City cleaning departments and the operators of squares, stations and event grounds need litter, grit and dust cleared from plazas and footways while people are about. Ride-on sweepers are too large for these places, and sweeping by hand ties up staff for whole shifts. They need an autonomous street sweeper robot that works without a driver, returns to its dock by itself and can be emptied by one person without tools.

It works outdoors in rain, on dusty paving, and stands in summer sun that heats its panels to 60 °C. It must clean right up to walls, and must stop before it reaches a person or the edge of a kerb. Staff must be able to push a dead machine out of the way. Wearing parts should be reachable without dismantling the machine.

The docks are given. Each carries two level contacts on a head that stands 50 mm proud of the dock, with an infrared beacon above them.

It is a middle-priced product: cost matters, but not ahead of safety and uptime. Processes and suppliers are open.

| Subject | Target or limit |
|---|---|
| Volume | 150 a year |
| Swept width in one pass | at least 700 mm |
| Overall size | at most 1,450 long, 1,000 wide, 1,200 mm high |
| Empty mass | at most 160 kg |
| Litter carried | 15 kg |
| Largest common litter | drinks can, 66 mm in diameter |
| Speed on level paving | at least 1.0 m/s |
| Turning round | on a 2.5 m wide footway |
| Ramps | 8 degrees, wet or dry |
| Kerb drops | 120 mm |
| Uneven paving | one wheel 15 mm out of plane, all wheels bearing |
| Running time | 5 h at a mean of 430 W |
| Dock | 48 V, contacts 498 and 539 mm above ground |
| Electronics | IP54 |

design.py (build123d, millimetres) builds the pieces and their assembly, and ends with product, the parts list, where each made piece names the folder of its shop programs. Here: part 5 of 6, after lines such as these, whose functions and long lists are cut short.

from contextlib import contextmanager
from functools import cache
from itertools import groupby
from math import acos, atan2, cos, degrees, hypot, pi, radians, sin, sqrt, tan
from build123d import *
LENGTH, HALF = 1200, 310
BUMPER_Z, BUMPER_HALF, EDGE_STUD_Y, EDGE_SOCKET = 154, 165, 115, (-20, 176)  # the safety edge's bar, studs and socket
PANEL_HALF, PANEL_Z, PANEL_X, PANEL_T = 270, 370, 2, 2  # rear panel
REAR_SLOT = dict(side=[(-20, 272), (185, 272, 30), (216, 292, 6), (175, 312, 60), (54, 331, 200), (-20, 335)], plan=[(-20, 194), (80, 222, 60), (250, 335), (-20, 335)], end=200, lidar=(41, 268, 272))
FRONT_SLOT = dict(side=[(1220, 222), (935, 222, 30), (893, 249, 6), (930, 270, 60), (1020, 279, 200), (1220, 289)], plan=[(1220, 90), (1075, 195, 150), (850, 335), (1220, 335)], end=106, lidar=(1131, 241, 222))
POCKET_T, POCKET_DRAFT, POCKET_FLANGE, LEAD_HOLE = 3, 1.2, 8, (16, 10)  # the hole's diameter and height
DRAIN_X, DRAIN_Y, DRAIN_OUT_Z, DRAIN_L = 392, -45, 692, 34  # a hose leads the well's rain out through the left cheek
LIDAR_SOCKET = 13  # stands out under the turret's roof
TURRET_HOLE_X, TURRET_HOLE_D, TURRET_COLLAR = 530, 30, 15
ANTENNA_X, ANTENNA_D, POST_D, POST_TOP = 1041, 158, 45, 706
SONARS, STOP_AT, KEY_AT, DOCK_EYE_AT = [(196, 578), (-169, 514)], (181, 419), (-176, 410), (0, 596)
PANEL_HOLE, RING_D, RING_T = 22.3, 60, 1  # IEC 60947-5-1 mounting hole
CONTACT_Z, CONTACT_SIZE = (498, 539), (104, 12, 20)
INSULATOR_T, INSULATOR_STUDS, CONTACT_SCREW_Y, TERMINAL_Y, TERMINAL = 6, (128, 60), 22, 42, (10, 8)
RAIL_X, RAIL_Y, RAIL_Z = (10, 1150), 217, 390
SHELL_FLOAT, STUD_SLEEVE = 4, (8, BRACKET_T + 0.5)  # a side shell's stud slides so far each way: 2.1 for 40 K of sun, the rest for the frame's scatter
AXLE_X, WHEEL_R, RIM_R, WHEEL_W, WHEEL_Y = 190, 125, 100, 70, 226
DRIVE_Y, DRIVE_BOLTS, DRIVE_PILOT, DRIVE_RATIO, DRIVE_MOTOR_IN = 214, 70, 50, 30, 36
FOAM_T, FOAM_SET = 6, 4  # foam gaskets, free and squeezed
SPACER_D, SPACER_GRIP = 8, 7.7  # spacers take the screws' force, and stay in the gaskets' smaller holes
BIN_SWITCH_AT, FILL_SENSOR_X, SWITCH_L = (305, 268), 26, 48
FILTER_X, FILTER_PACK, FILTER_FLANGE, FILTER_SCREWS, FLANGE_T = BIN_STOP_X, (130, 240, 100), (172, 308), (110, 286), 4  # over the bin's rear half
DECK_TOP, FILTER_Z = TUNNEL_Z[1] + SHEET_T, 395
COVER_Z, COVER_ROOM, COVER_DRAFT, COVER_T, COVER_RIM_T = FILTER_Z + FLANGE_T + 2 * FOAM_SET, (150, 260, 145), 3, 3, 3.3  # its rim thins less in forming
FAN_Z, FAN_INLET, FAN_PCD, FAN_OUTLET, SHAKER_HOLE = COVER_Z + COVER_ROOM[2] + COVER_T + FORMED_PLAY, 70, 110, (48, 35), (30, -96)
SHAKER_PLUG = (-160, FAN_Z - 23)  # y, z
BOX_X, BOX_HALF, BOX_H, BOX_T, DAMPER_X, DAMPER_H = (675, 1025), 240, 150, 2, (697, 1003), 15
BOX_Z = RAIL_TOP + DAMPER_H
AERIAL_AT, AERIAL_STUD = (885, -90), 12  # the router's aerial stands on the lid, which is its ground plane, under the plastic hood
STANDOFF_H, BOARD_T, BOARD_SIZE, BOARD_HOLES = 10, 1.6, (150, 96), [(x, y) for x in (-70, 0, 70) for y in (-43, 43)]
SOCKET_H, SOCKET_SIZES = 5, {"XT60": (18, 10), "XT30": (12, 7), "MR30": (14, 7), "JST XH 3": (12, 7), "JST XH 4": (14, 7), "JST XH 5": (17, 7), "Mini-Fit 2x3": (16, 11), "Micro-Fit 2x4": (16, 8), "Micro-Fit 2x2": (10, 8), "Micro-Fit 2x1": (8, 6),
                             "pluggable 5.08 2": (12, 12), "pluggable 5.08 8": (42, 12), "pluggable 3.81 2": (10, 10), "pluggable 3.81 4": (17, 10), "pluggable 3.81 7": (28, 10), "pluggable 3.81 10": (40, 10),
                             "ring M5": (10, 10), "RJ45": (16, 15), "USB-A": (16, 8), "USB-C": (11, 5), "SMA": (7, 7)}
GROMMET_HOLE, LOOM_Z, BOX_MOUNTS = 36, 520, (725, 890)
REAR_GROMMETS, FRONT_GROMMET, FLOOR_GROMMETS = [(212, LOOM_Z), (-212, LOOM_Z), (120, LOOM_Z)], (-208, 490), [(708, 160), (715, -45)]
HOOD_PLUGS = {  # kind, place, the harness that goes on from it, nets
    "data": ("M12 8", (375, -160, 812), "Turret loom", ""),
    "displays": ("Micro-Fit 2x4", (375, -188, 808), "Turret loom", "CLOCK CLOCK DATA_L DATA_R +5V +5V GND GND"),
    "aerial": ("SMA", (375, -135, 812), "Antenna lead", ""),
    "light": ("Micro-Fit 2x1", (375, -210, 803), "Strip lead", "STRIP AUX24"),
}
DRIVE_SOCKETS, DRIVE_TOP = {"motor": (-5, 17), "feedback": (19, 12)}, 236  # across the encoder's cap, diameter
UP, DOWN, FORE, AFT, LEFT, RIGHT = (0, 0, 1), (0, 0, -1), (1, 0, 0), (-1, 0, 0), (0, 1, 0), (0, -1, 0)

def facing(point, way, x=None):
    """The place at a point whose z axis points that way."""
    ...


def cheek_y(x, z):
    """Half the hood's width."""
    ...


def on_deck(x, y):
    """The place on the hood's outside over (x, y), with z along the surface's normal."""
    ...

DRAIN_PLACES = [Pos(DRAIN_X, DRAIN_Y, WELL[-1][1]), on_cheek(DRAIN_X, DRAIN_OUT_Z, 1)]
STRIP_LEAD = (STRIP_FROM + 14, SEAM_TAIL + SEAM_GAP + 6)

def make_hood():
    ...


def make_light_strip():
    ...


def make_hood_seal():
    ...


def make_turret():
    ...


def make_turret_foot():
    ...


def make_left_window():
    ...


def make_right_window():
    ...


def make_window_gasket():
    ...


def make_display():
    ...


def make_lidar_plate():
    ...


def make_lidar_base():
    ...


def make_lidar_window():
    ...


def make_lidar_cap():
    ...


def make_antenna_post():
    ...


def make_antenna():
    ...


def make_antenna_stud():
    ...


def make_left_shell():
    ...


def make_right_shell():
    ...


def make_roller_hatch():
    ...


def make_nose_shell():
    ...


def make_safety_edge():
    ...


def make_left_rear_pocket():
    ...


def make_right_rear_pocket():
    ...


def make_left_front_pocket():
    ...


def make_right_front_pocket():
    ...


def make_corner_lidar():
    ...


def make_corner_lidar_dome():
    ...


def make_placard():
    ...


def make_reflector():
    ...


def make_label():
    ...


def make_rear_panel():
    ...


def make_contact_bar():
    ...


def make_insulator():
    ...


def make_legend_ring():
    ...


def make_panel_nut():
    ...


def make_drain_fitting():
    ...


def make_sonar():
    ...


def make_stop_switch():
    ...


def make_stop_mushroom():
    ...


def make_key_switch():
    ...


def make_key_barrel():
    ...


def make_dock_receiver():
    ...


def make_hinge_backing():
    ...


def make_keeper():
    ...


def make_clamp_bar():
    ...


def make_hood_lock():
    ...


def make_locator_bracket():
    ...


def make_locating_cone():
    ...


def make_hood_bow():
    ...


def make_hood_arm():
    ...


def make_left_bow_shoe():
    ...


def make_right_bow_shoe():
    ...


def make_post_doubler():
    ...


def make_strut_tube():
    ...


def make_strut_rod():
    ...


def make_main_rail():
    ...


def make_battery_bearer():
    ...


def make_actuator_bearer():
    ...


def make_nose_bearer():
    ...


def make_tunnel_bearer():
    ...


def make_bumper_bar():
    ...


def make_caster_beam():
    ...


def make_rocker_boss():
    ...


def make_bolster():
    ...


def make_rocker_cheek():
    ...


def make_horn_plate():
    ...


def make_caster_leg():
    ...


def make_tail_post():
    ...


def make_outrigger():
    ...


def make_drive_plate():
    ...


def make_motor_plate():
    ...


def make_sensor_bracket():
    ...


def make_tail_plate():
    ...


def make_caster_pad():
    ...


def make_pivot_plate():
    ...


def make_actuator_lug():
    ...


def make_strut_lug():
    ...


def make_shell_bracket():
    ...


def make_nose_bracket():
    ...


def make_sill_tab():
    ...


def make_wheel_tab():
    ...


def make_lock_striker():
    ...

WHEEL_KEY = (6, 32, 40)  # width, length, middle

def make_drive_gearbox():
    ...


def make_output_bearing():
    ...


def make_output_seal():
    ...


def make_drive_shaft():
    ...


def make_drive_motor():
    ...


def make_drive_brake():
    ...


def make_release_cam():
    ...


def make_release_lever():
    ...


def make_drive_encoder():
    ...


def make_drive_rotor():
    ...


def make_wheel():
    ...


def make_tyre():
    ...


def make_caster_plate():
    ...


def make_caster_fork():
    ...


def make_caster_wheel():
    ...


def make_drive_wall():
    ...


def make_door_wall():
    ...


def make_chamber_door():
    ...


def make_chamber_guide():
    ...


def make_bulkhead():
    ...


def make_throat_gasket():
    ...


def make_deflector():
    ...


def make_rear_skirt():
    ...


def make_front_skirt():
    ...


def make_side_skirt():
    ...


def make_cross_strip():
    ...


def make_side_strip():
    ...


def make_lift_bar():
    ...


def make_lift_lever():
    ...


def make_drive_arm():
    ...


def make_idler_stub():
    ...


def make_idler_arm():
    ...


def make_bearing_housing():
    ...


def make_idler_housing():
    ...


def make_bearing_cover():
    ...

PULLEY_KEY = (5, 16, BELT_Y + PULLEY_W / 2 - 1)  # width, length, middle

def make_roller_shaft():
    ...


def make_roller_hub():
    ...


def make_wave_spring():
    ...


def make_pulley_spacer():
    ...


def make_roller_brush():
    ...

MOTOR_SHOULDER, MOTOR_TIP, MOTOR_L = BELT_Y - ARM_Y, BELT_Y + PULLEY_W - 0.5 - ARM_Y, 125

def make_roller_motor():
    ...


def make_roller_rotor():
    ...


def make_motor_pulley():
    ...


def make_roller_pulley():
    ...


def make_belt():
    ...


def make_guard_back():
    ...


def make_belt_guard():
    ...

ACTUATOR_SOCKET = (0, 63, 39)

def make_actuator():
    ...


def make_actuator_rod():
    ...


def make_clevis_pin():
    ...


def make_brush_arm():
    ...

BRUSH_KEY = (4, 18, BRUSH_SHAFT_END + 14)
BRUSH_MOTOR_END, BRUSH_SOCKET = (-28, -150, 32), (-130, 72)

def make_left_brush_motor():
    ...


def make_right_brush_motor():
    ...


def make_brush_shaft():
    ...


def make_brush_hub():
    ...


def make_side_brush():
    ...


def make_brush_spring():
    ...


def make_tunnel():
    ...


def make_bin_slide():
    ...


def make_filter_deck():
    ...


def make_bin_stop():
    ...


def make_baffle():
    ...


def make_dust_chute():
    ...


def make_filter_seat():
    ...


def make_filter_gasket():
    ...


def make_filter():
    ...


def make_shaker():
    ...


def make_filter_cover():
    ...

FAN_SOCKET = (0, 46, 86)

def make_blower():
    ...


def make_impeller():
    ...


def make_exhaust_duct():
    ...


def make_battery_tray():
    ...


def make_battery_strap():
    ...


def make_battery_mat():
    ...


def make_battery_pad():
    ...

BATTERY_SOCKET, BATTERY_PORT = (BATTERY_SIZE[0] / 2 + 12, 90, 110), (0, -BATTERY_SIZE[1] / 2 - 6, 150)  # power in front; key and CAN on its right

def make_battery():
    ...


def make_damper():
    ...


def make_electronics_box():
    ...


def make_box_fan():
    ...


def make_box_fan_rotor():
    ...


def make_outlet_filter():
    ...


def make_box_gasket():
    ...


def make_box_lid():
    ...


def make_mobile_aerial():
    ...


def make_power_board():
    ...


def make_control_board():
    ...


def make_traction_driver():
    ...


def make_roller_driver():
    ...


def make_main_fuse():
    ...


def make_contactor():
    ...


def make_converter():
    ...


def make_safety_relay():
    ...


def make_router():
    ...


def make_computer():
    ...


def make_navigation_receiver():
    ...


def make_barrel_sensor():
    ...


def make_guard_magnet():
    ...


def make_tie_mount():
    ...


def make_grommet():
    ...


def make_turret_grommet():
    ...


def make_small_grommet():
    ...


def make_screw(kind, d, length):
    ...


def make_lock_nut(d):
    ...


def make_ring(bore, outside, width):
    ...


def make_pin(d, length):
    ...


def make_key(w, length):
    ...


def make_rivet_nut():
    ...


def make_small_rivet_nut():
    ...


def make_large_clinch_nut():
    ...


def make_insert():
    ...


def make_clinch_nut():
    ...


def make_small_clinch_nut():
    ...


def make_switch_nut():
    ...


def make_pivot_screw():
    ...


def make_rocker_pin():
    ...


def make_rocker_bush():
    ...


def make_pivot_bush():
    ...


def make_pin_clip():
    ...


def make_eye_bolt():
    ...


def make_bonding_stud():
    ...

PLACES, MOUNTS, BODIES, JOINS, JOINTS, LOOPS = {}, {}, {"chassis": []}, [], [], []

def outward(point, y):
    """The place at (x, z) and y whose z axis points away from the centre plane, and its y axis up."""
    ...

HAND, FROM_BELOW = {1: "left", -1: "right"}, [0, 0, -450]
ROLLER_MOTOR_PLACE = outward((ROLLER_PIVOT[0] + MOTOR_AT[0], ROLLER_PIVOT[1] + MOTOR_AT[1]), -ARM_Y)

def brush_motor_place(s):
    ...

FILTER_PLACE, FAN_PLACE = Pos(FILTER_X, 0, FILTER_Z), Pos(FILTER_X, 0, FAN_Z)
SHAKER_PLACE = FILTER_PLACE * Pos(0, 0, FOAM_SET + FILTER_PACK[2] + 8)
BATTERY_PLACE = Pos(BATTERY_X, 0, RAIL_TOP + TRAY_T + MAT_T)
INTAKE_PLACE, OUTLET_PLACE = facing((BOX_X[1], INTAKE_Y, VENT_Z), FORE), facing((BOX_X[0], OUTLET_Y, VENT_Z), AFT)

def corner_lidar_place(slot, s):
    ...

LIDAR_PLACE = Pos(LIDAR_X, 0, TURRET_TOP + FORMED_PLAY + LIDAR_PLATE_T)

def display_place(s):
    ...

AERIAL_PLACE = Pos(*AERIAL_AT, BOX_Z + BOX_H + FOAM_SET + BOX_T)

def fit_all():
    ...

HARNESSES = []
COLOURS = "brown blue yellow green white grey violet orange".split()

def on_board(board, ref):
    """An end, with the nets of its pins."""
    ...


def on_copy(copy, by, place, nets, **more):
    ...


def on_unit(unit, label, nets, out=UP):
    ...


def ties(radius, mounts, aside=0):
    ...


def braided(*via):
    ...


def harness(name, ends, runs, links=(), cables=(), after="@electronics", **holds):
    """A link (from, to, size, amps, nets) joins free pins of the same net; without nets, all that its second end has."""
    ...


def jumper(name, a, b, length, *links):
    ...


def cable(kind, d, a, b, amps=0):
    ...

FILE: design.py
def in_series(name):
    """The nets of a two-channel loop from the safety relay through a left and a right pair of contacts."""
    return {end: " ".join(f"{name}_{channel}{n}" for channel in "AB" for n in between) for end, between in (("relay", (1, 3)), ("left", (1, 2)), ("right", (2, 3)))}


def loop_links(relay, left, right):
    return [(a, b, "AWG24", 0.05) for a, b in ((relay, left), (left, right), (relay, right))]


def wire_box():
    can, torque_off = "GND CAN_L CAN_H", "STO_A STO_B GND"
    monitored = f"{torque_off} CREEP_A CREEP_B REVERSE_A REVERSE_B"
    harness("Contactor leads", {"board": on_board("Power", "J2"), "in": on_unit("Contactor", "in", "BAT", FORE), "out": on_unit("Contactor", "out", "BUS", FORE)},
            [["board", 76, "in"], ["board", 67, "out"]], [("board", end, "10 mm2 silicone", 23.5) for end in ("in", "out")])
    jumper("Traction supply", on_board("Power", "J3"), on_unit("Traction driver", "supply", "GND TRACTION"), 70, ("AWG12 silicone", 14))
    jumper("Roller supply", on_board("Power", "J4"), on_unit("Roller driver", "supply", "GND ROLLER"), 135, ("AWG16 silicone", 7))
    jumper("Converter supply", on_board("Power", "J6"), on_unit("Converter", "in", "GND CONVERTER"), 85, ("AWG16 silicone", 6))
    jumper("Converter output", on_board("Control", "J1"), on_unit("Converter", "out", "+24V GND"), 100, ("AWG14 silicone", 11))
    jumper("Board link", on_board("Control", "J4"), on_board("Power", "J8"), 45, ("AWG26", 0.01))
    jumper("Driver bus", on_board("Control", "J10"), on_unit("Traction driver", "can in", can), 200, ("AWG24", 0.1))
    jumper("Roller bus", on_unit("Traction driver", "can out", can), on_unit("Roller driver", "can", can), 75, ("AWG24", 0.1))
    ends = {"relay": on_unit("Safety relay", "drivers", monitored), "driver": on_unit("Traction driver", "safety in", monitored)}
    harness("Traction torque-off lead", ends, [braided("relay", 190, "wall1", 175, "driver")], [("relay", "driver", "AWG24", 0.1)], **ties(2.6, "wall1", -2.8))
    jumper("Roller torque-off lead", on_unit("Traction driver", "safety out", torque_off), on_unit("Roller driver", "safety", torque_off), 65, ("AWG24", 0.05))
    jumper("Computer lead", on_board("Control", "J8"), on_unit("Computer", "supply", "CAN_H CAN_L GND COMPUTER"), 90, ("AWG20", 1.5, "COMPUTER", "GND"), ("AWG24", 0.1))
    jumper("Router supply", on_board("Control", "J9"), on_unit("Router", "supply", "ROUTER GND"), 80, ("AWG20", 1))
    harness("Patch cable", {"a": on_unit("Computer", "network", ""), "b": on_unit("Router", "computer", "")}, [["a", 155, "b"]], cables=[cable("Cat6", 4, "a", "b")])
    harness("Receiver cable", {"a": on_unit("Computer", "receiver", ""), "b": on_unit("Navigation receiver", "computer", "")}, [["a", 115, "b"]], cables=[cable("USB cable", 3.5, "a", "b", 0.4)])
    ends = {"a": on_unit("Router", "aerial", ""), "b": on_copy("Mobile aerial-1", "SMA", AERIAL_PLACE * facing((0, 0, -AERIAL_STUD), DOWN), "")}
    harness("Aerial lead", ends, [["a", 200, "b"]], cables=[cable("coax", 3, "a", "b")])  # long enough to raise the lid and unscrew it
    jumper("Box fan lead", on_board("Control", "J11"), on_copy("Box fan-1", "lead", INTAKE_PLACE * Rot(180, 0, 0), "AUX24 GND", pitch=1.5), 150, ("AWG24", 0.2))
    ends = {"board": on_board("Control", "J2"), "relay": on_unit("Safety relay", "outputs", "AUX24 GND BRUSH_FEED SAFE24 LIFT_FEED SAFE_AUX AUX24 SAFE_COIL"),
            "feedback": on_unit("Safety relay", "feedback", "Y1 Y2"), "coil": on_unit("Contactor", "coil", "SAFE_COIL COIL Y1 Y2")}
    harness("Safety leads", ends, [["board", 100, "fork"], ["coil", 125, "fork"], ["fork", 80, "relay"], ["fork", 100, "feedback"]],
            [("board", "relay", "AWG18", 5, "BRUSH_FEED", "SAFE24"), ("board", "relay", "AWG20", 2.5, "LIFT_FEED", "SAFE_AUX"), ("board", "relay", "AWG20", 0.2),
             *((end, "coil", "AWG20", 0.2) for end in ("board", "relay", "feedback"))], fork={"at": [735, -70, 530], "along": RIGHT})
    ends = {"pack": on_copy("Battery-1", "SB50", BATTERY_PLACE * facing(BATTERY_SOCKET, FORE, UP), "CELLS GND"), "board": on_board("Power", "J1"),
            "in": on_unit("Main fuse", "in", "CELLS", LEFT), "out": on_unit("Main fuse", "out", "BAT", FORE)}
    harness("Battery leads", ends, [braided("pack", 210, [BOX_X[0], *REAR_GROMMETS[2]], "fork"), ["fork", 90, "in"], ["fork", 180, "board"], ["board", 140, [800, 55, 492], [782, 80, 462], "out"]],
            [(a, b, "10 mm2 silicone", 29.5) for a, b in (("pack", "in"), ("pack", "board"), ("board", "out"))], fork={"at": [BOX_X[0] + 16, *REAR_GROMMETS[2]], "along": FORE})


def wire_power_loom():
    bar = lambda z: facing((PANEL_X + PANEL_T + TERMINAL[1], TERMINAL_Y, z), LEFT)  # each ring lies between a terminal's sleeve and its screw's head
    ends = {"fan outlet": on_board("Power", "J5"), "charge inlet": on_board("Power", "J7"), "blower": on_copy("Blower-1", "M12 4", FAN_PLACE * facing(FAN_SOCKET, LEFT), "FAN FAN_PWM GND FAN_TACH"),
            "minus": on_copy("Terminal sleeve-1", "ring M5", bar(CONTACT_Z[0]), "GND"), "plus": on_copy("Terminal sleeve-2", "ring M5", bar(CONTACT_Z[1]), "DOCK")}
    links = [("fan outlet", "blower", "AWG20", 2.5, "FAN", "GND"), ("fan outlet", "blower", "AWG24", 0.01), *(("charge inlet", end, "2.5 mm2 silicone", 10) for end in ("minus", "plus"))]
    cables, release = [], in_series("RELEASE")
    ends["relay"] = on_unit("Safety relay", "brakes", release["relay"])
    links += loop_links("relay", "left motor", "right motor")  # each brake's release switch is wired to its motor's socket
    for k, (s, hand) in enumerate(HAND.items(), 1):
        nets = " ".join(f"{hand.upper()}_{net}" for net in ("U", "V", "W", "BRAKE", "BRAKE_RETURN"))
        for (label, (x, _)), plug, pins, switch in zip(DRIVE_SOCKETS.items(), ("M17 9", "M12 8"), (nets, ""), (release[hand], "")):
            ends[f"{hand} {label}"] = on_copy(f"Drive encoder-{k}", plug, outward((AXLE_X, WHEEL_R), s * DRIVE_Y) * facing((x, DRIVE_TOP, -DRIVE_MOTOR_IN), LEFT), f"{pins} {switch}")
            ends[f"{hand} {label} port"] = on_unit("Traction driver", f"{hand} {label}", pins)
        links += [(f"{hand} motor port", f"{hand} motor", "AWG16", 8, *nets.split()[:3]), (f"{hand} motor port", f"{hand} motor", "AWG22", 0.3)]
        cores = [[f"{hand.upper()}_{net}", str(n), str(n), colour, 0.1] for n, (net, colour) in enumerate(zip("5V 0V ENC_A ENC_B ENC_Z HALL_U HALL_V HALL_W".split(), COLOURS), 1)]
        cables.append({"kind": "8x0.14 screened cable", "d": 5.4, "from": f"{hand} feedback port", "to": f"{hand} feedback", "cores": cores})
    runs = [braided("left motor port", 110, "box1"), braided("right motor port", 130, "box1"), ["left feedback port", 162, "box1"], ["right feedback port", 165, "box1"],
            braided("fan outlet", 245, "box1"), braided("charge inlet", 260, "box1"), braided("relay", 205, "wall1", 285, [720, 130, 550], [775, 205, 540], "box1"),
            braided("box1", 235, [BOX_X[0], *REAR_GROMMETS[0]], "left1", 105, "left2", 105, "left3", 105, "left4", 105, "left5", 125, "left_post1"), ["left_post1", 205, "minus"], ["left_post1", 215, "plus"],
            braided("left1", 155, "cross1", 105, "cross2", 105, "cross3", 225, [465, -180, 430], "cross4"), braided("cross4", 190, [255, -186, 455], "right motor"), ["cross4", 165, [265, -180, 440], "right feedback"],
            braided("left3", 175, "left motor"), ["left3", 205, "left feedback"], braided("left_post1", 280, [75, 185, 605], "blower")]
    harness("Power loom", ends, runs, links, cables, "@rear panel", **ties(8, "box1 left1"), **ties(6.6, "left2 left3"), **ties(5.5, "cross1 cross2 cross3 cross4"), **ties(4.5, "left4 left5 left_post1"), **ties(2.3, "wall1", 2.5))


def wire_sweeping_gear():
    phases, halls = "ROLLER_U ROLLER_V ROLLER_W", "HALL_5V HALL_0V HALL_U HALL_V HALL_W"
    ends = {"motor": on_copy("Roller motor-1", "lead", ROLLER_MOTOR_PLACE * Rot(0, 0, -35) * facing((38, 0, 10 - MOTOR_L), FORE), f"{phases} {halls}", pitch=1),
            "phases": on_unit("Roller driver", "motor", phases), "halls": on_unit("Roller driver", "hall", halls)}
    harness("Roller lead", ends, [braided("motor", 210, [685, -115, 240], "bolster1", 135, "bolster2", 140, "leg1", 375, [*FLOOR_GROMMETS[0], BOX_Z], "box2"), ["box2", 130, "phases"], ["box2", 145, "halls"]],
            [("motor", "phases", "AWG18 flex", 7), ("motor", "halls", "AWG26 flex", 0.05)], **ties(3.5, "bolster1 bolster2 leg1 box2"))

    ends = {"board": on_board("Control", "J3"), "positions": on_board("Control", "J12")}
    for k, (s, hand), lift in zip((1, 2), HAND.items(), ("roller", "brush")):
        socket = brush_motor_place(s) * Pos(BRUSH_MOTOR_END[0], s * BRUSH_SOCKET[0], BRUSH_SOCKET[1])
        ends[f"{hand} brush"] = on_copy(f"{hand.title()} brush motor-1", "Superseal 2", socket, f"SAFE24 {hand.upper()}_LOW")
        ends[f"{lift} lift"] = on_copy(f"Actuator-{k}", "Deutsch 6", PLACES["Actuator"][k - 1] * facing(ACTUATOR_SOCKET, LEFT), f"{lift.upper()}_UP {lift.upper()}_DOWN +3V3 {lift.upper()}_AT GND")
    runs = [["board", 60, "join"], ["positions", 65, "join"], braided("join", 140, [*FLOOR_GROMMETS[1], BOX_Z], "fork", 125, "bearer1", 300, [812, 165, 335], [925, 145, 280], "left brush"), braided("bearer1", 85, "roller lift"),
            braided("fork", 115, "bearer2", 320, [812, -180, 335], [925, -155, 280], "right brush"), braided("bearer2", 115, "brush lift")]
    links = [("board", f"{hand} brush", "AWG18 flex", 2.5) for hand in HAND.values()]
    links += [link for end in ("roller lift", "brush lift") for link in (("board", end, "AWG20 flex", 1), ("positions", end, "AWG22 flex", 0.01))]
    harness("Brush loom", ends, runs, links, join={"at": [742, -45, 478], "along": AFT}, fork={"at": [755, -5, RAIL_Z], "along": FORE}, **ties(3.2, "bearer1 bearer2"))


def lidar_ends(slot, row):
    """The two corner lidars of a row and their ports on the computer, the cables between, and the safety relay's nets for their fields."""
    ends, cables, field = {}, [], in_series(f"{row.upper()}_FIELD")
    for s, hand in HAND.items():
        at, usb = corner_lidar_place(slot, s), [f"{hand}_{row}_{net}".upper() for net in ("5V", "DM", "DP", "0V")]
        number = 1 + [p.position for p in PLACES["Corner lidar"]].index(at.position)
        ends[f"{hand} lidar"] = on_copy(f"Corner lidar-{number}", "M8 8", at * facing((0, -35, LEAD_HOLE[1]), RIGHT), " ".join([*usb, field[hand]]))
        ends[f"{hand} port"] = on_unit("Computer", f"{hand} {row}", "")
        cores = [[net, str(n), str(n), colour, 0.4] for n, (net, colour) in enumerate(zip(usb, ("red", "white", "green", "black")), 1)]
        cables.append({**cable("USB cable", 3.5, f"{hand} port", f"{hand} lidar", 0.4), "cores": cores})
    return ends, cables, field["relay"]


def wire_sensors():
    back = lambda point, depth: facing((PANEL_X - RING_T + depth, *point), FORE)
    sensor = lambda name, k, nets: on_copy(f"{name}-{k}", "lead", PLACES[name][k - 1] * facing((0, 0, -SWITCH_L), DOWN), nets, pitch=1.5)
    hole = [FILTER_X + SHAKER_HOLE[0], SHAKER_HOLE[1], FAN_Z]
    inline = lambda out, mate, **more: ({"by": "Superseal 2", "at": [hole[0], *SHAKER_PLUG], "out": out, "row": FORE, "mates": mate, **more}, "SAFE_AUX SHAKER")
    ends = {"shaker": on_copy("Shaker-1", "lead", SHAKER_PLACE * facing((0, -32, 18), RIGHT), "SAFE_AUX SHAKER", pitch=1.5), "plug": inline(UP, "Tail loom.shaker", fitted_in_place=True)}
    harness("Shaker lead", ends, [["plug", 330, [hole[0], -125, FAN_Z + 45], hole, "shaker"]], [("shaker", "plug", "AWG20 flex", 0.4)])  # long enough to lift the filter cover off

    ends, cables, field = lidar_ends(REAR_SLOT, "rear")
    ends |= {"board": on_board("Control", "J5"), "relay": on_unit("Safety relay", "tail", "S11 S12 S21 S22 S33 S34 S41 S42 S51 S52"), "bin": sensor("Guard switch", 2, "S41 S42 S51 S52"),
             "fill": sensor("Range sensor", 5, "AUX24 BIN_FULL GND"), "battery": on_copy("Battery-1", "M8 4", BATTERY_PLACE * facing(BATTERY_PORT, RIGHT), "KEY_A KEY_B CAN_H CAN_L"),
             "stop": on_copy("Stop switch-1", "ferrule", back(STOP_AT, 42), "S11 S12 S21 S22", pitch=4.5), "key": on_copy("Key switch-1", "ferrule", back(KEY_AT, 42), "S33 S34 KEY_A KEY_B", pitch=4.5),
             "left sonar": on_copy("Sonar-1", "M8 3", back(SONARS[0], 32), "+5V SONAR_L GND"), "right sonar": on_copy("Sonar-2", "M8 3", back(SONARS[1], 32), "+5V SONAR_R GND"),
             "dock": on_copy("Dock receiver-1", "JST XH 3", back(DOCK_EYE_AT, RING_T + PANEL_T + 14 + SOCKET_H), "+5V DOCK_IR GND"),
             "shaker": inline(DOWN, "Shaker lead.plug"), "field": on_unit("Safety relay", "tail field", field), "drops": on_board("Control", "J13"),
             "left drop": sensor("Range sensor", 3, "AUX24 TAIL_DROP_L GND"), "right drop": sensor("Range sensor", 4, "AUX24 TAIL_DROP_R GND")}
    ends["board"][0]["fitted_in_place"] = True
    x, _, z = REAR_SLOT["lidar"]
    runs = [braided("board", 215, "box3"), braided("drops", 200, "box3"), braided("relay", 95, "box3"), braided("field", 110, "box3"), ["left port", 130, "box3"], ["right port", 115, "box3"],
            braided("box3", 235, [BOX_X[0], REAR_GROMMETS[1][0], LOOM_Z - 6], "right1", 105, "right2", 105, "right3", 105, "right4", 105, "right5", 215, [50, -190, 455], "panel1", 105, "panel2", 105, "panel3"),
            braided("right3", 190, [300, -192, RAIL_Z], "bin"), ["right4", 160, "shaker"], braided("right2", 215, "battery"), ["panel2", 58, "fill"],
            ["right5", 105, "key"], braided("right5", 150, "right sonar"), braided("right5", 250, [85, -196, 425], [48, -178, 390], [x, -190, z + LEAD_HOLE[1]], "right lidar"),
            braided("panel1", 210, "dock"), ["panel3", 115, "stop"], braided("panel3", 200, "left sonar"), braided("panel3", 230, [26, 156, 400], [x, 190, z + LEAD_HOLE[1]], "left lidar"),
            braided("panel3", 195, [22, 142, 400], "tunnel1", 135, "left drop"), braided("right5", 220, [90, -186, 420], [55, -166, 380], "tunnel2", 135, "right drop")]
    links = [("board", end, "AWG24", 0.05) for end in ("fill", "left sonar", "right sonar", "dock", "battery")] + [("relay", end, "AWG24", 0.05) for end in ("stop", "key", "bin")]
    links += [("board", "shaker", "AWG20", 0.4), ("key", "battery", "AWG24", 0.01), *(("drops", f"{hand} drop", "AWG24", 0.05) for hand in HAND.values())]
    links += loop_links("field", "left lidar", "right lidar")
    harness("Tail loom", ends, runs, links, cables, "@nose shell", **ties(6, "box3 right1 right2 right3 right4 right5", 6), **ties(4.6, "panel1 panel2 panel3"), **ties(2, "tunnel1 tunnel2"))

    ends, cables, field = lidar_ends(FRONT_SLOT, "front")
    ends |= {"board": on_board("Control", "J7"), "relay": on_unit("Safety relay", "nose", f"S61 S62 S71 S72 EDGE_A EDGE_B {field}"), "hood": sensor("Guard switch", 1, "S61 S62 S71 S72"),
             "edge": on_copy("Safety edge-1", "M8 3", facing((LENGTH, *EDGE_SOCKET), AFT), "EDGE_A EDGE_B"),
             "left drop": sensor("Range sensor", 1, "AUX24 DROP_L GND"), "right drop": sensor("Range sensor", 2, "AUX24 DROP_R GND")}
    x, _, z = FRONT_SLOT["lidar"]
    runs = [braided("board", 210, "box4"), ["left port", 110, "box4"], ["right port", 95, "box4"], braided("box4", 255, [BOX_X[1], *FRONT_GROMMET], "front1", 120, "nose1"), ["nose1", 115, [1108, -75, 350], "hood"],
            braided("nose1", 245, [x, -135, z + LEAD_HOLE[1]], "right lidar"), braided("nose1", 130, "nose2", 285, [1095, 70, 320], [x, 135, z + LEAD_HOLE[1]], "left lidar"), braided("relay", 235, [790, -205, 545], "box4"),
            braided("nose2", 315, "bumper1"), ["bumper1", 50, "edge"], braided("bumper1", 230, [1120, 82, 195], "left drop"), ["bumper1", 220, [1135, -50, 195], "right drop"]]
    links = [(a, b, "AWG24", 0.05) for a, b in (("relay", "hood"), ("relay", "edge"), ("board", "left drop"), ("board", "right drop"))] + loop_links("relay", "left lidar", "right lidar")
    harness("Nose loom", ends, runs, links, cables, "Safety edge-1", **ties(4.5, "box4", 4.5), **ties(4.5, "front1 nose1"), **ties(3.7, "nose2 bumper1"))


def hood_plug(label, out):
    """A half of a plug pair under the deck: the Hinge loom leaves its half aft."""
    kind, at, onward, nets = HOOD_PLUGS[label]
    return {"by": kind, "at": list(at), "out": out, "row": LEFT, "body": "hood", "mates": f"{onward if out == AFT else 'Hinge loom'}.{label}"}, nets


def wire_hood():
    """The hood is wired on the bench. The Hinge loom crosses the hinge line in a slack loop, and is plugged in under the deck."""
    ends = {"board": on_board("Control", "J6"), "router": on_unit("Router", "lidar", ""), "receiver": on_unit("Navigation receiver", "antenna", ""), **{label: hood_plug(label, AFT) for label in HOOD_PLUGS}}
    runs = [braided("board", 250, "box3"), ["router", 220, "box4"], ["receiver", 145, "box4"], ["box4", 170, "box3"],
            braided("box3", 245, [BOX_X[0], REAR_GROMMETS[1][0], LOOM_Z + 6], "right1", 105, "right2", 105, "right3", 105, "right4", 101, "right5", 160, "right_post1"),
            braided("right_post1", 505, [95, -205, 765], "deck2"), ["deck2", 80, "data"], ["deck2", 115, "aerial"], ["deck2", 115, "displays"], ["deck2", 125, "light"]]
    harness("Hinge loom", ends, runs, [("board", end, "AWG24 flex", 0.6) for end in ("displays", "light")], [cable("Cat6", 5, "router", "data", 0.3), cable("coax", 3, "receiver", "aerial")], "@nose shell",
            **ties(5, "box4 box3 right1 right2 right3 right4 right5", -5.5), **ties(5, "right_post1 deck2"))

    ends = {"aerial": hood_plug("aerial", FORE), "antenna": on_copy("Antenna stud-1", "lead", facing((ANTENNA_X, 0, POST_TOP - 26), DOWN), "")}
    harness("Antenna lead", ends, [["aerial", 105, "deck3", 130, "deck4", 125, "deck5", 130, "deck6", 125, "deck7", 195, [ANTENNA_X - 30, -4, 618], [ANTENNA_X - 2, 0, 642], "antenna"]],
            cables=[cable("coax", 3, "aerial", "antenna")], after="Antenna stud-1", **ties(1.8, "deck3", -5), **ties(1.8, "deck4 deck5 deck6 deck7"))

    x, z = STRIP_LEAD
    ends = {"light": hood_plug("light", FORE), "strip": on_copy("Light strip-1", "lead", facing((x, -cheek_y(x, z), z), LEFT), "AUX24 STRIP", pitch=1.5)}
    ends["light"][0]["fitted_in_place"] = True
    harness("Strip lead", ends, [["light", 330, [390, -225, 785], "deck1", 200, "cheek1", 75, "strip"]], [("light", "strip", "AWG24 flex", 0.6)], after="Antenna stud-1", **ties(1.8, "cheek1 deck1"))

    ends = {"data": hood_plug("data", FORE), "displays": hood_plug("displays", FORE), "lidar": on_copy("Lidar base-1", "M12 8", LIDAR_PLACE * facing((0, 0, -LIDAR_SOCKET), DOWN), "")}
    for k, (s, hand) in enumerate(HAND.items(), 1):
        ends[f"{hand} display"] = on_copy(f"Display-{k}", "JST XH 4", display_place(s) * facing((0, 0, -8 - SOCKET_H), DOWN), f"+5V GND CLOCK DATA_{hand[0].upper()}", keyed=f"labelled {hand}")
    runs = [["data", 82, "deck3"], ["displays", 125, "deck3"], braided("deck3", 230, [TURRET_HOLE_X + 5, -40, 775], list(on_deck(TURRET_HOLE_X, 0).position), "turret"),
            ["turret", 72, "lidar"], ["turret", 175, "left display"], ["turret", 175, "right display"]]
    harness("Turret loom", ends, runs, [("displays", f"{hand} display", "AWG24 flex", 0.6) for hand in HAND.values()], [cable("Cat6", 5, "data", "lidar", 0.3)], "Antenna stud-1",
            turret={"at": [TURRET_HOLE_X, 0, 860], "along": UP, "body": "hood"}, **ties(4.5, "deck3", 2))

    ends = {label: on_copy(f"Drain fitting-{k}", "fitting", at * facing((0, 0, -DRAIN_L), DOWN), "") for k, (label, at) in enumerate(zip(("well", "cheek"), DRAIN_PLACES), 1)}
    harness("Drain hose", ends, [["well", 366, "cheek"]], cables=[cable("PU hose 16x12", 16, "well", "cheek")], after="Antenna stud-1")  # it falls 90, and is pushed over each fitting's tail


def harnesses():
    for wire in (wire_box, wire_power_loom, wire_sweeping_gear, wire_sensors, wire_hood):
        wire()
    return HARNESSES


if __name__ == "__main__":
    fit_all()
    assembly = Compound(children=[
        *[at * make_main_rail() for at in PLACES["Main rail"]],  # Main rail
        *[at * make_battery_bearer() for at in PLACES["Battery bearer"]],  # Battery bearer
        *[at * make_actuator_bearer() for at in PLACES["Actuator bearer"]],  # Actuator bearer
        *[at * make_nose_bearer() for at in PLACES["Nose bearer"]],  # Nose bearer
        *[at * make_actuator_lug() for at in PLACES["Actuator lug"]],  # Actuator lug
        *[at * make_lock_striker() for at in PLACES["Lock striker"]],  # Lock striker
        *[at * make_nose_bracket() for at in PLACES["Nose bracket"]],  # Nose bracket
        *[at * make_bumper_bar() for at in PLACES["Bumper bar"]],  # Bumper bar
        *[at * make_drive_plate() for at in PLACES["Drive plate"]],  # Drive plate
        *[at * make_sensor_bracket() for at in PLACES["Sensor bracket"]],  # Sensor bracket
        *[at * make_caster_leg() for at in PLACES["Caster leg"]],  # Caster leg
        *[at * make_tail_post() for at in PLACES["Tail post"]],  # Tail post
        *[at * make_tail_plate() for at in PLACES["Tail plate"]],  # Tail plate
        *[at * make_outrigger() for at in PLACES["Outrigger"]],  # Outrigger
        *[at * make_strut_lug() for at in PLACES["Strut lug"]],  # Strut lug
        *[at * make_shell_bracket() for at in PLACES["Shell bracket"]],  # Shell bracket
        *[at * make_tunnel_bearer() for at in PLACES["Tunnel bearer"]],  # Tunnel bearer
        *[at * make_bolster() for at in PLACES["Bolster"]],  # Bolster
        *[at * make_rocker_cheek() for at in PLACES["Rocker cheek"]],  # Rocker cheek
        *[at * make_horn_plate() for at in PLACES["Horn plate"]],  # Horn plate
        *[at * make_caster_beam() for at in PLACES["Caster beam"]],  # Caster beam
        *[at * make_rocker_boss() for at in PLACES["Rocker boss"]],  # Rocker boss
        *[at * make_rocker_bush() for at in PLACES["Rocker bush"]],  # Rocker bush
        *[at * make_rocker_pin() for at in PLACES["Rocker pin"]],  # Rocker pin
        *[at * make_lock_nut(10) for at in PLACES["Lock nut M10"]],  # Lock nut M10
        *[at * make_caster_pad() for at in PLACES["Caster pad"]],  # Caster pad
        *[at * make_pivot_plate() for at in PLACES["Pivot plate"]],  # Pivot plate
        *[at * make_sill_tab() for at in PLACES["Sill tab"]],  # Sill tab
        *[at * make_rivet_nut() for at in PLACES["Rivet nut"]],  # Rivet nut
        *[at * make_pivot_bush() for at in PLACES["Pivot bush"]],  # Pivot bush
        *[at * make_locating_cone() for at in PLACES["Locating cone"]],  # Locating cone
        *[at * make_screw("Cap", 6, 16) for at in PLACES["Cap screw M6x16"]],  # Cap screw M6x16
        *[at * make_barrel_sensor() for at in PLACES["Guard switch"]],  # Guard switch
        *[at * make_barrel_sensor() for at in PLACES["Range sensor"]],  # Range sensor
        *[at * make_switch_nut() for at in PLACES["Switch nut"]],  # Switch nut
        *[at * make_tie_mount() for at in PLACES["Tie mount"]],  # Tie mount
        *[at * make_drive_gearbox() for at in PLACES["Drive gearbox"]],  # Drive gearbox
        *[at * make_drive_motor() for at in PLACES["Drive motor"]],  # Drive motor
        *[at * make_drive_brake() for at in PLACES["Drive brake"]],  # Drive brake
        *[at * make_drive_encoder() for at in PLACES["Drive encoder"]],  # Drive encoder
        *[at * make_output_seal() for at in PLACES["Output seal"]],  # Output seal
        *[at * make_output_bearing() for at in PLACES["Output bearing"]],  # Output bearing
        *[at * make_drive_shaft() for at in PLACES["Drive shaft"]],  # Drive shaft
        *[at * make_drive_rotor() for at in PLACES["Drive rotor"]],  # Drive rotor
        *[at * make_release_cam() for at in PLACES["Release cam"]],  # Release cam
        *[at * make_release_lever() for at in PLACES["Release lever"]],  # Release lever
        *[at * make_motor_plate() for at in PLACES["Motor plate"]],  # Motor plate
        *[at * make_pin(8, 12) for at in PLACES["Plate dowel"]],  # Plate dowel
        *[at * make_screw("Cap", 6, 12) for at in PLACES["Cap screw M6x12"]],  # Cap screw M6x12
        *[at * make_screw("Cap", 8, 20) for at in PLACES["Cap screw M8x20"]],  # Cap screw M8x20
        *[at * make_key(*WHEEL_KEY[:2]) for at in PLACES["Wheel key"]],  # Wheel key
        *[at * make_wheel() for at in PLACES["Wheel"]],  # Wheel
        *[at * make_tyre() for at in PLACES["Tyre"]],  # Tyre
        *[at * make_ring(13, 30, 6) for at in PLACES["Wheel washer"]],  # Wheel washer
        *[at * make_lock_nut(12) for at in PLACES["Lock nut M12"]],  # Lock nut M12
        *[at * make_wheel_tab() for at in PLACES["Wheel tab"]],  # Wheel tab
        *[at * make_screw("Button", 5, 10) for at in PLACES["Button screw M5x10"]],  # Button screw M5x10
        *[at * make_caster_plate() for at in PLACES["Caster plate"]],  # Caster plate
        *[at * make_caster_fork() for at in PLACES["Caster fork"]],  # Caster fork
        *[at * make_caster_wheel() for at in PLACES["Caster wheel"]],  # Caster wheel
        *[at * make_screw("Button", 8, 12) for at in PLACES["Button screw M8x12"]],  # Button screw M8x12
        *[at * make_lift_bar() for at in PLACES["Lift bar"]],  # Lift bar
        *[at * make_lift_lever() for at in PLACES["Lift lever"]],  # Lift lever
        *[at * make_drive_arm() for at in PLACES["Drive arm"]],  # Drive arm
        *[at * make_idler_stub() for at in PLACES["Idler stub"]],  # Idler stub
        *[at * make_pin(5, 12) for at in PLACES["Idler dowel"]],  # Idler dowel
        *[at * make_pivot_screw() for at in PLACES["Pivot screw"]],  # Pivot screw
        *[at * make_chamber_guide() for at in PLACES["Chamber guide"]],  # Chamber guide
        *[at * make_deflector() for at in PLACES["Deflector"]],  # Deflector
        *[at * make_bulkhead() for at in PLACES["Bulkhead"]],  # Bulkhead
        *[at * make_drive_wall() for at in PLACES["Drive wall"]],  # Drive wall
        *[at * make_door_wall() for at in PLACES["Door wall"]],  # Door wall
        *[at * make_clinch_nut() for at in PLACES["Clinch nut"]],  # Clinch nut
        *[at * make_large_clinch_nut() for at in PLACES["Large clinch nut"]],  # Large clinch nut
        *[at * make_ring(6.4, 12, 1.6) for at in PLACES["Washer M6"]],  # Washer M6
        *[at * make_screw("Button", 6, 40) for at in PLACES["Button screw M6x40"]],  # Button screw M6x40
        *[at * make_screw("Button", 6, 12) for at in PLACES["Button screw M6x12"]],  # Button screw M6x12
        *[at * make_throat_gasket() for at in PLACES["Throat gasket"]],  # Throat gasket
        *[at * make_rear_skirt() for at in PLACES["Rear skirt"]],  # Rear skirt
        *[at * make_cross_strip() for at in PLACES["Cross strip"]],  # Cross strip
        *[at * make_front_skirt() for at in PLACES["Front skirt"]],  # Front skirt
        *[at * make_side_skirt() for at in PLACES["Side skirt"]],  # Side skirt
        *[at * make_side_strip() for at in PLACES["Side strip"]],  # Side strip
        *[at * make_roller_shaft() for at in PLACES["Roller shaft"]],  # Roller shaft
        *[at * make_roller_hub() for at in PLACES["Roller hub"]],  # Roller hub
        *[at * make_ring(3.6, 6.03, 70) for at in PLACES["Cross pin"]],  # Cross pin
        *[at * make_roller_brush() for at in PLACES["Roller brush"]],  # Roller brush
        *[at * make_wave_spring() for at in PLACES["Wave spring"]],  # Wave spring
        *[at * make_chamber_door() for at in PLACES["Chamber door"]],  # Chamber door
        *[at * make_screw("Button", 5, 8) for at in PLACES["Button screw M5x8"]],  # Button screw M5x8
        *[at * make_idler_arm() for at in PLACES["Idler arm"]],  # Idler arm
        *[at * make_bearing_housing() for at in PLACES["Bearing housing"]],  # Bearing housing
        *[at * make_idler_housing() for at in PLACES["Idler housing"]],  # Idler housing
        *[at * make_bearing_cover() for at in PLACES["Bearing cover"]],  # Bearing cover
        *[at * make_ring(24.5, 40, 12) for at in PLACES["Bearing outer ring"]],  # Bearing outer ring
        *[at * make_ring(17, 24.4, 12) for at in PLACES["Bearing inner ring"]],  # Bearing inner ring
        *[at * make_screw("Button", 5, 12) for at in PLACES["Button screw M5x12"]],  # Button screw M5x12
        *[at * make_ring(6.6, 22, 2) for at in PLACES["End washer"]],  # End washer
        *[at * make_roller_motor() for at in PLACES["Roller motor"]],  # Roller motor
        *[at * make_roller_rotor() for at in PLACES["Roller rotor"]],  # Roller rotor
        *[at * make_screw("Cap", 5, 16) for at in PLACES["Cap screw M5x16"]],  # Cap screw M5x16
        *[at * make_guard_back() for at in PLACES["Guard back"]],  # Guard back
        *[at * make_pulley_spacer() for at in PLACES["Pulley spacer"]],  # Pulley spacer
        *[at * make_key(*PULLEY_KEY[:2]) for at in PLACES["Pulley key"]],  # Pulley key
        *[at * make_roller_pulley() for at in PLACES["Roller pulley"]],  # Roller pulley
        *[at * make_motor_pulley() for at in PLACES["Motor pulley"]],  # Motor pulley
        *[at * make_belt() for at in PLACES["Belt"]],  # Belt
        *[at * make_belt_guard() for at in PLACES["Belt guard"]],  # Belt guard
        *[at * make_actuator() for at in PLACES["Actuator"]],  # Actuator
        *[at * make_actuator_rod() for at in PLACES["Actuator rod"]],  # Actuator rod
        *[at * make_clevis_pin() for at in PLACES["Clevis pin"]],  # Clevis pin
        *[at * make_pin_clip() for at in PLACES["Pin clip"]],  # Pin clip
        *[at * make_brush_arm() for at in PLACES["Brush arm"]],  # Brush arm
        *[at * make_left_brush_motor() for at in PLACES["Left brush motor"]],  # Left brush motor
        *[at * make_brush_shaft() for at in PLACES["Brush shaft"]],  # Brush shaft
        *[at * make_screw("Button", 5, 16) for at in PLACES["Button screw M5x16"]],  # Button screw M5x16

        *[at * make_key(*BRUSH_KEY[:2]) for at in PLACES["Brush key"]],  # Brush key
        *[at * make_brush_hub() for at in PLACES["Brush hub"]],  # Brush hub
        *[at * make_side_brush() for at in PLACES["Side brush"]],  # Side brush
        *[at * make_screw("Cap", 5, 20) for at in PLACES["Cap screw M5x20"]],  # Cap screw M5x20
        *[at * make_eye_bolt() for at in PLACES["Eye bolt"]],  # Eye bolt
        *[at * make_brush_spring() for at in PLACES["Brush spring"]],  # Brush spring
        *[at * make_right_brush_motor() for at in PLACES["Right brush motor"]],  # Right brush motor
        *[at * make_tunnel() for at in PLACES["Tunnel"]],  # Tunnel
        *[at * make_filter_deck() for at in PLACES["Filter deck"]],  # Filter deck
        *[at * make_bin_stop() for at in PLACES["Bin stop"]],  # Bin stop
        *[at * make_baffle() for at in PLACES["Baffle"]],  # Baffle
        *[at * make_dust_chute() for at in PLACES["Dust chute"]],  # Dust chute
        *[at * make_filter_seat() for at in PLACES["Filter seat"]],  # Filter seat
        *[at * make_bin_slide() for at in PLACES["Bin slide"]],  # Bin slide
        *[at * make_screw("Sunk", 6, 16) for at in PLACES["Sunk screw M6x16"]],  # Sunk screw M6x16
        *[at * make_lock_nut(6) for at in PLACES["Lock nut M6"]],  # Lock nut M6
        *[at * make_screw("Sunk", 6, 20) for at in PLACES["Sunk screw M6x20"]],  # Sunk screw M6x20
        *[at * make_filter_gasket() for at in PLACES["Filter gasket"]],  # Filter gasket
        *[at * make_ring(5.3, SPACER_D, COVER_Z - FILTER_Z) for at in PLACES["Filter spacer"]],  # Filter spacer
        *[at * make_filter() for at in PLACES["Filter"]],  # Filter
        *[at * make_shaker() for at in PLACES["Shaker"]],  # Shaker
        *[at * make_filter_cover() for at in PLACES["Filter cover"]],  # Filter cover
        *[at * make_small_grommet() for at in PLACES["Small grommet"]],  # Small grommet
        *[at * make_blower() for at in PLACES["Blower"]],  # Blower
        *[at * make_impeller() for at in PLACES["Impeller"]],  # Impeller
        *[at * make_exhaust_duct() for at in PLACES["Exhaust duct"]],  # Exhaust duct
        *[at * make_screw("Button", 5, 20) for at in PLACES["Button screw M5x20"]],  # Button screw M5x20
        *[at * make_battery_tray() for at in PLACES["Battery tray"]],  # Battery tray
        *[at * make_battery() for at in PLACES["Battery"]],  # Battery
        *[at * make_battery_strap() for at in PLACES["Battery strap"]],  # Battery strap
        *[at * make_battery_mat() for at in PLACES["Battery mat"]],  # Battery mat
        *[at * make_battery_pad() for at in PLACES["Battery pad"]],  # Battery pad
        *[at * make_damper() for at in PLACES["Damper"]],  # Damper
        *[at * make_electronics_box() for at in PLACES["Electronics box"]],  # Electronics box
        *[at * make_box_fan() for at in PLACES["Box fan"]],  # Box fan
        *[at * make_box_fan_rotor() for at in PLACES["Box fan rotor"]],  # Box fan rotor
        *[at * make_outlet_filter() for at in PLACES["Outlet filter"]],  # Outlet filter
        *[at * make_small_clinch_nut() for at in PLACES["Small clinch nut"]],  # Small clinch nut
        *[at * make_ring(3, 4.2, STANDOFF_H) for at in PLACES["Standoff"]],  # Standoff
        *[at * make_grommet() for at in PLACES["Grommet"]],  # Grommet
        *[at * make_power_board() for at in PLACES["Power board"]],  # Power board
        *[at * make_screw("Cap", 3, 8) for at in PLACES["Cap screw M3x8"]],  # Cap screw M3x8
        *[at * make_control_board() for at in PLACES["Control board"]],  # Control board
        *[at * make_traction_driver() for at in PLACES["Traction driver"]],  # Traction driver
        *[at * make_screw("Button", 4, 8) for at in PLACES["Button screw M4x8"]],  # Button screw M4x8
        *[at * make_roller_driver() for at in PLACES["Roller driver"]],  # Roller driver
        *[at * make_main_fuse() for at in PLACES["Main fuse"]],  # Main fuse
        *[at * make_contactor() for at in PLACES["Contactor"]],  # Contactor
        *[at * make_converter() for at in PLACES["Converter"]],  # Converter
        *[at * make_safety_relay() for at in PLACES["Safety relay"]],  # Safety relay
        *[at * make_router() for at in PLACES["Router"]],  # Router
        *[at * make_computer() for at in PLACES["Computer"]],  # Computer
        *[at * make_navigation_receiver() for at in PLACES["Navigation receiver"]],  # Navigation receiver
        *[at * make_screw("Button", 6, 10) for at in PLACES["Button screw M6x10"]],  # Button screw M6x10
        *[at * make_rear_panel() for at in PLACES["Rear panel"]],  # Rear panel
        *[at * make_pin(4, 16) for at in PLACES["Panel stud"]],  # Panel stud
        *[at * make_insulator() for at in PLACES["Insulator"]],  # Insulator
        *[at * make_lock_nut(4) for at in PLACES["Lock nut M4"]],  # Lock nut M4
        *[at * make_contact_bar() for at in PLACES["Contact bar"]],  # Contact bar
        *[at * make_ring(5.3, *TERMINAL) for at in PLACES["Terminal sleeve"]],  # Terminal sleeve
        *[at * make_label() for at in PLACES["Notice label"]],  # Notice label
        *[at * make_legend_ring() for at in PLACES["Legend ring"]],  # Legend ring
        *[at * make_sonar() for at in PLACES["Sonar"]],  # Sonar
        *[at * make_stop_switch() for at in PLACES["Stop switch"]],  # Stop switch
        *[at * make_stop_mushroom() for at in PLACES["Stop mushroom"]],  # Stop mushroom
        *[at * make_key_switch() for at in PLACES["Key switch"]],  # Key switch
        *[at * make_key_barrel() for at in PLACES["Key barrel"]],  # Key barrel
        *[at * make_panel_nut() for at in PLACES["Panel nut"]],  # Panel nut
        *[at * make_dock_receiver() for at in PLACES["Dock receiver"]],  # Dock receiver
        *[at * make_keeper() for at in PLACES["Keeper"]],  # Keeper
        *[at * make_clamp_bar() for at in PLACES["Clamp bar"]],  # Clamp bar
        *[at * make_screw("Button", 4, 12) for at in PLACES["Button screw M4x12"]],  # Button screw M4x12
        *[at * make_left_shell() for at in PLACES["Left shell"]],  # Left shell
        *[at * make_bonding_stud() for at in PLACES["Bonding stud"]],  # Bonding stud
        *[at * make_ring(6.2, *STUD_SLEEVE) for at in PLACES["Stud sleeve"]],  # Stud sleeve
        *[at * make_left_rear_pocket() for at in PLACES["Left rear pocket"]],  # Left rear pocket
        *[at * make_corner_lidar() for at in PLACES["Corner lidar"]],  # Corner lidar
        *[at * make_corner_lidar_dome() for at in PLACES["Corner lidar dome"]],  # Corner lidar dome
        *[at * make_reflector() for at in PLACES["Reflector"]],  # Reflector
        *[at * make_right_shell() for at in PLACES["Right shell"]],  # Right shell
        *[at * make_right_rear_pocket() for at in PLACES["Right rear pocket"]],  # Right rear pocket
        *[at * make_placard() for at in PLACES["Placard"]],  # Placard
        *[at * make_nose_shell() for at in PLACES["Nose shell"]],  # Nose shell
        *[at * make_left_front_pocket() for at in PLACES["Left front pocket"]],  # Left front pocket
        *[at * make_right_front_pocket() for at in PLACES["Right front pocket"]],  # Right front pocket
        *[at * make_safety_edge() for at in PLACES["Safety edge"]],  # Safety edge
        *[at * make_roller_hatch() for at in PLACES["Roller hatch"]],  # Roller hatch
        *[at * make_hood_seal() for at in PLACES["Hood seal"]],  # Hood seal
        *[at * make_box_gasket() for at in PLACES["Box gasket"]],  # Box gasket
        *[at * make_ring(5.3, SPACER_D, FOAM_SET) for at in PLACES["Lid spacer"]],  # Lid spacer
        *[at * make_box_lid() for at in PLACES["Box lid"]],  # Box lid
        *[at * make_mobile_aerial() for at in PLACES["Mobile aerial"]],  # Mobile aerial
        *[at * make_hood() for at in PLACES["Hood"]],  # Hood
        *[at * make_light_strip() for at in PLACES["Light strip"]],  # Light strip
        *[at * make_hood_bow() for at in PLACES["Hood bow"]],  # Hood bow
        *[at * make_hood_arm() for at in PLACES["Hood arm"]],  # Hood arm
        *[at * make_hinge_backing() for at in PLACES["Hinge backing"]],  # Hinge backing
        *[at * make_left_bow_shoe() for at in PLACES["Left bow shoe"]],  # Left bow shoe
        *[at * make_right_bow_shoe() for at in PLACES["Right bow shoe"]],  # Right bow shoe
        *[at * make_locator_bracket() for at in PLACES["Locator bracket"]],  # Locator bracket
        *[at * make_guard_magnet() for at in PLACES["Guard magnet"]],  # Guard magnet
        *[at * make_label() for at in PLACES["Warning label"]],  # Warning label
        *[at * make_strut_rod() for at in PLACES["Strut rod"]],  # Strut rod
        *[at * make_strut_tube() for at in PLACES["Strut tube"]],  # Strut tube
        *[at * make_turret_grommet() for at in PLACES["Turret grommet"]],  # Turret grommet
        *[at * make_turret() for at in PLACES["Turret"]],  # Turret
        *[at * make_turret_foot() for at in PLACES["Turret foot"]],  # Turret foot
        *[at * make_insert() for at in PLACES["Insert"]],  # Insert
        *[at * make_drain_fitting() for at in PLACES["Drain fitting"]],  # Drain fitting
        *[at * make_lidar_plate() for at in PLACES["Lidar plate"]],  # Lidar plate
        *[at * make_pin(4, 12) for at in PLACES["Lidar dowel"]],  # Lidar dowel
        *[at * make_lidar_base() for at in PLACES["Lidar base"]],  # Lidar base
        *[at * make_lidar_window() for at in PLACES["Lidar window"]],  # Lidar window
        *[at * make_lidar_cap() for at in PLACES["Lidar cap"]],  # Lidar cap
        *[at * make_small_rivet_nut() for at in PLACES["Small rivet nut"]],  # Small rivet nut
        *[at * make_window_gasket() for at in PLACES["Window gasket"]],  # Window gasket
        *[at * make_left_window() for at in PLACES["Left window"]],  # Left window
        *[at * make_display() for at in PLACES["Display"]],  # Display
        *[at * make_right_window() for at in PLACES["Right window"]],  # Right window
        *[at * make_post_doubler() for at in PLACES["Post doubler"]],  # Post doubler
        *[at * make_antenna_post() for at in PLACES["Antenna post"]],  # Antenna post
        *[at * make_antenna() for at in PLACES["Antenna"]],  # Antenna
        *[at * make_antenna_stud() for at in PLACES["Antenna stud"]],  # Antenna stud
        *[at * make_hood_lock() for at in PLACES["Hood lock"]],  # Hood lock
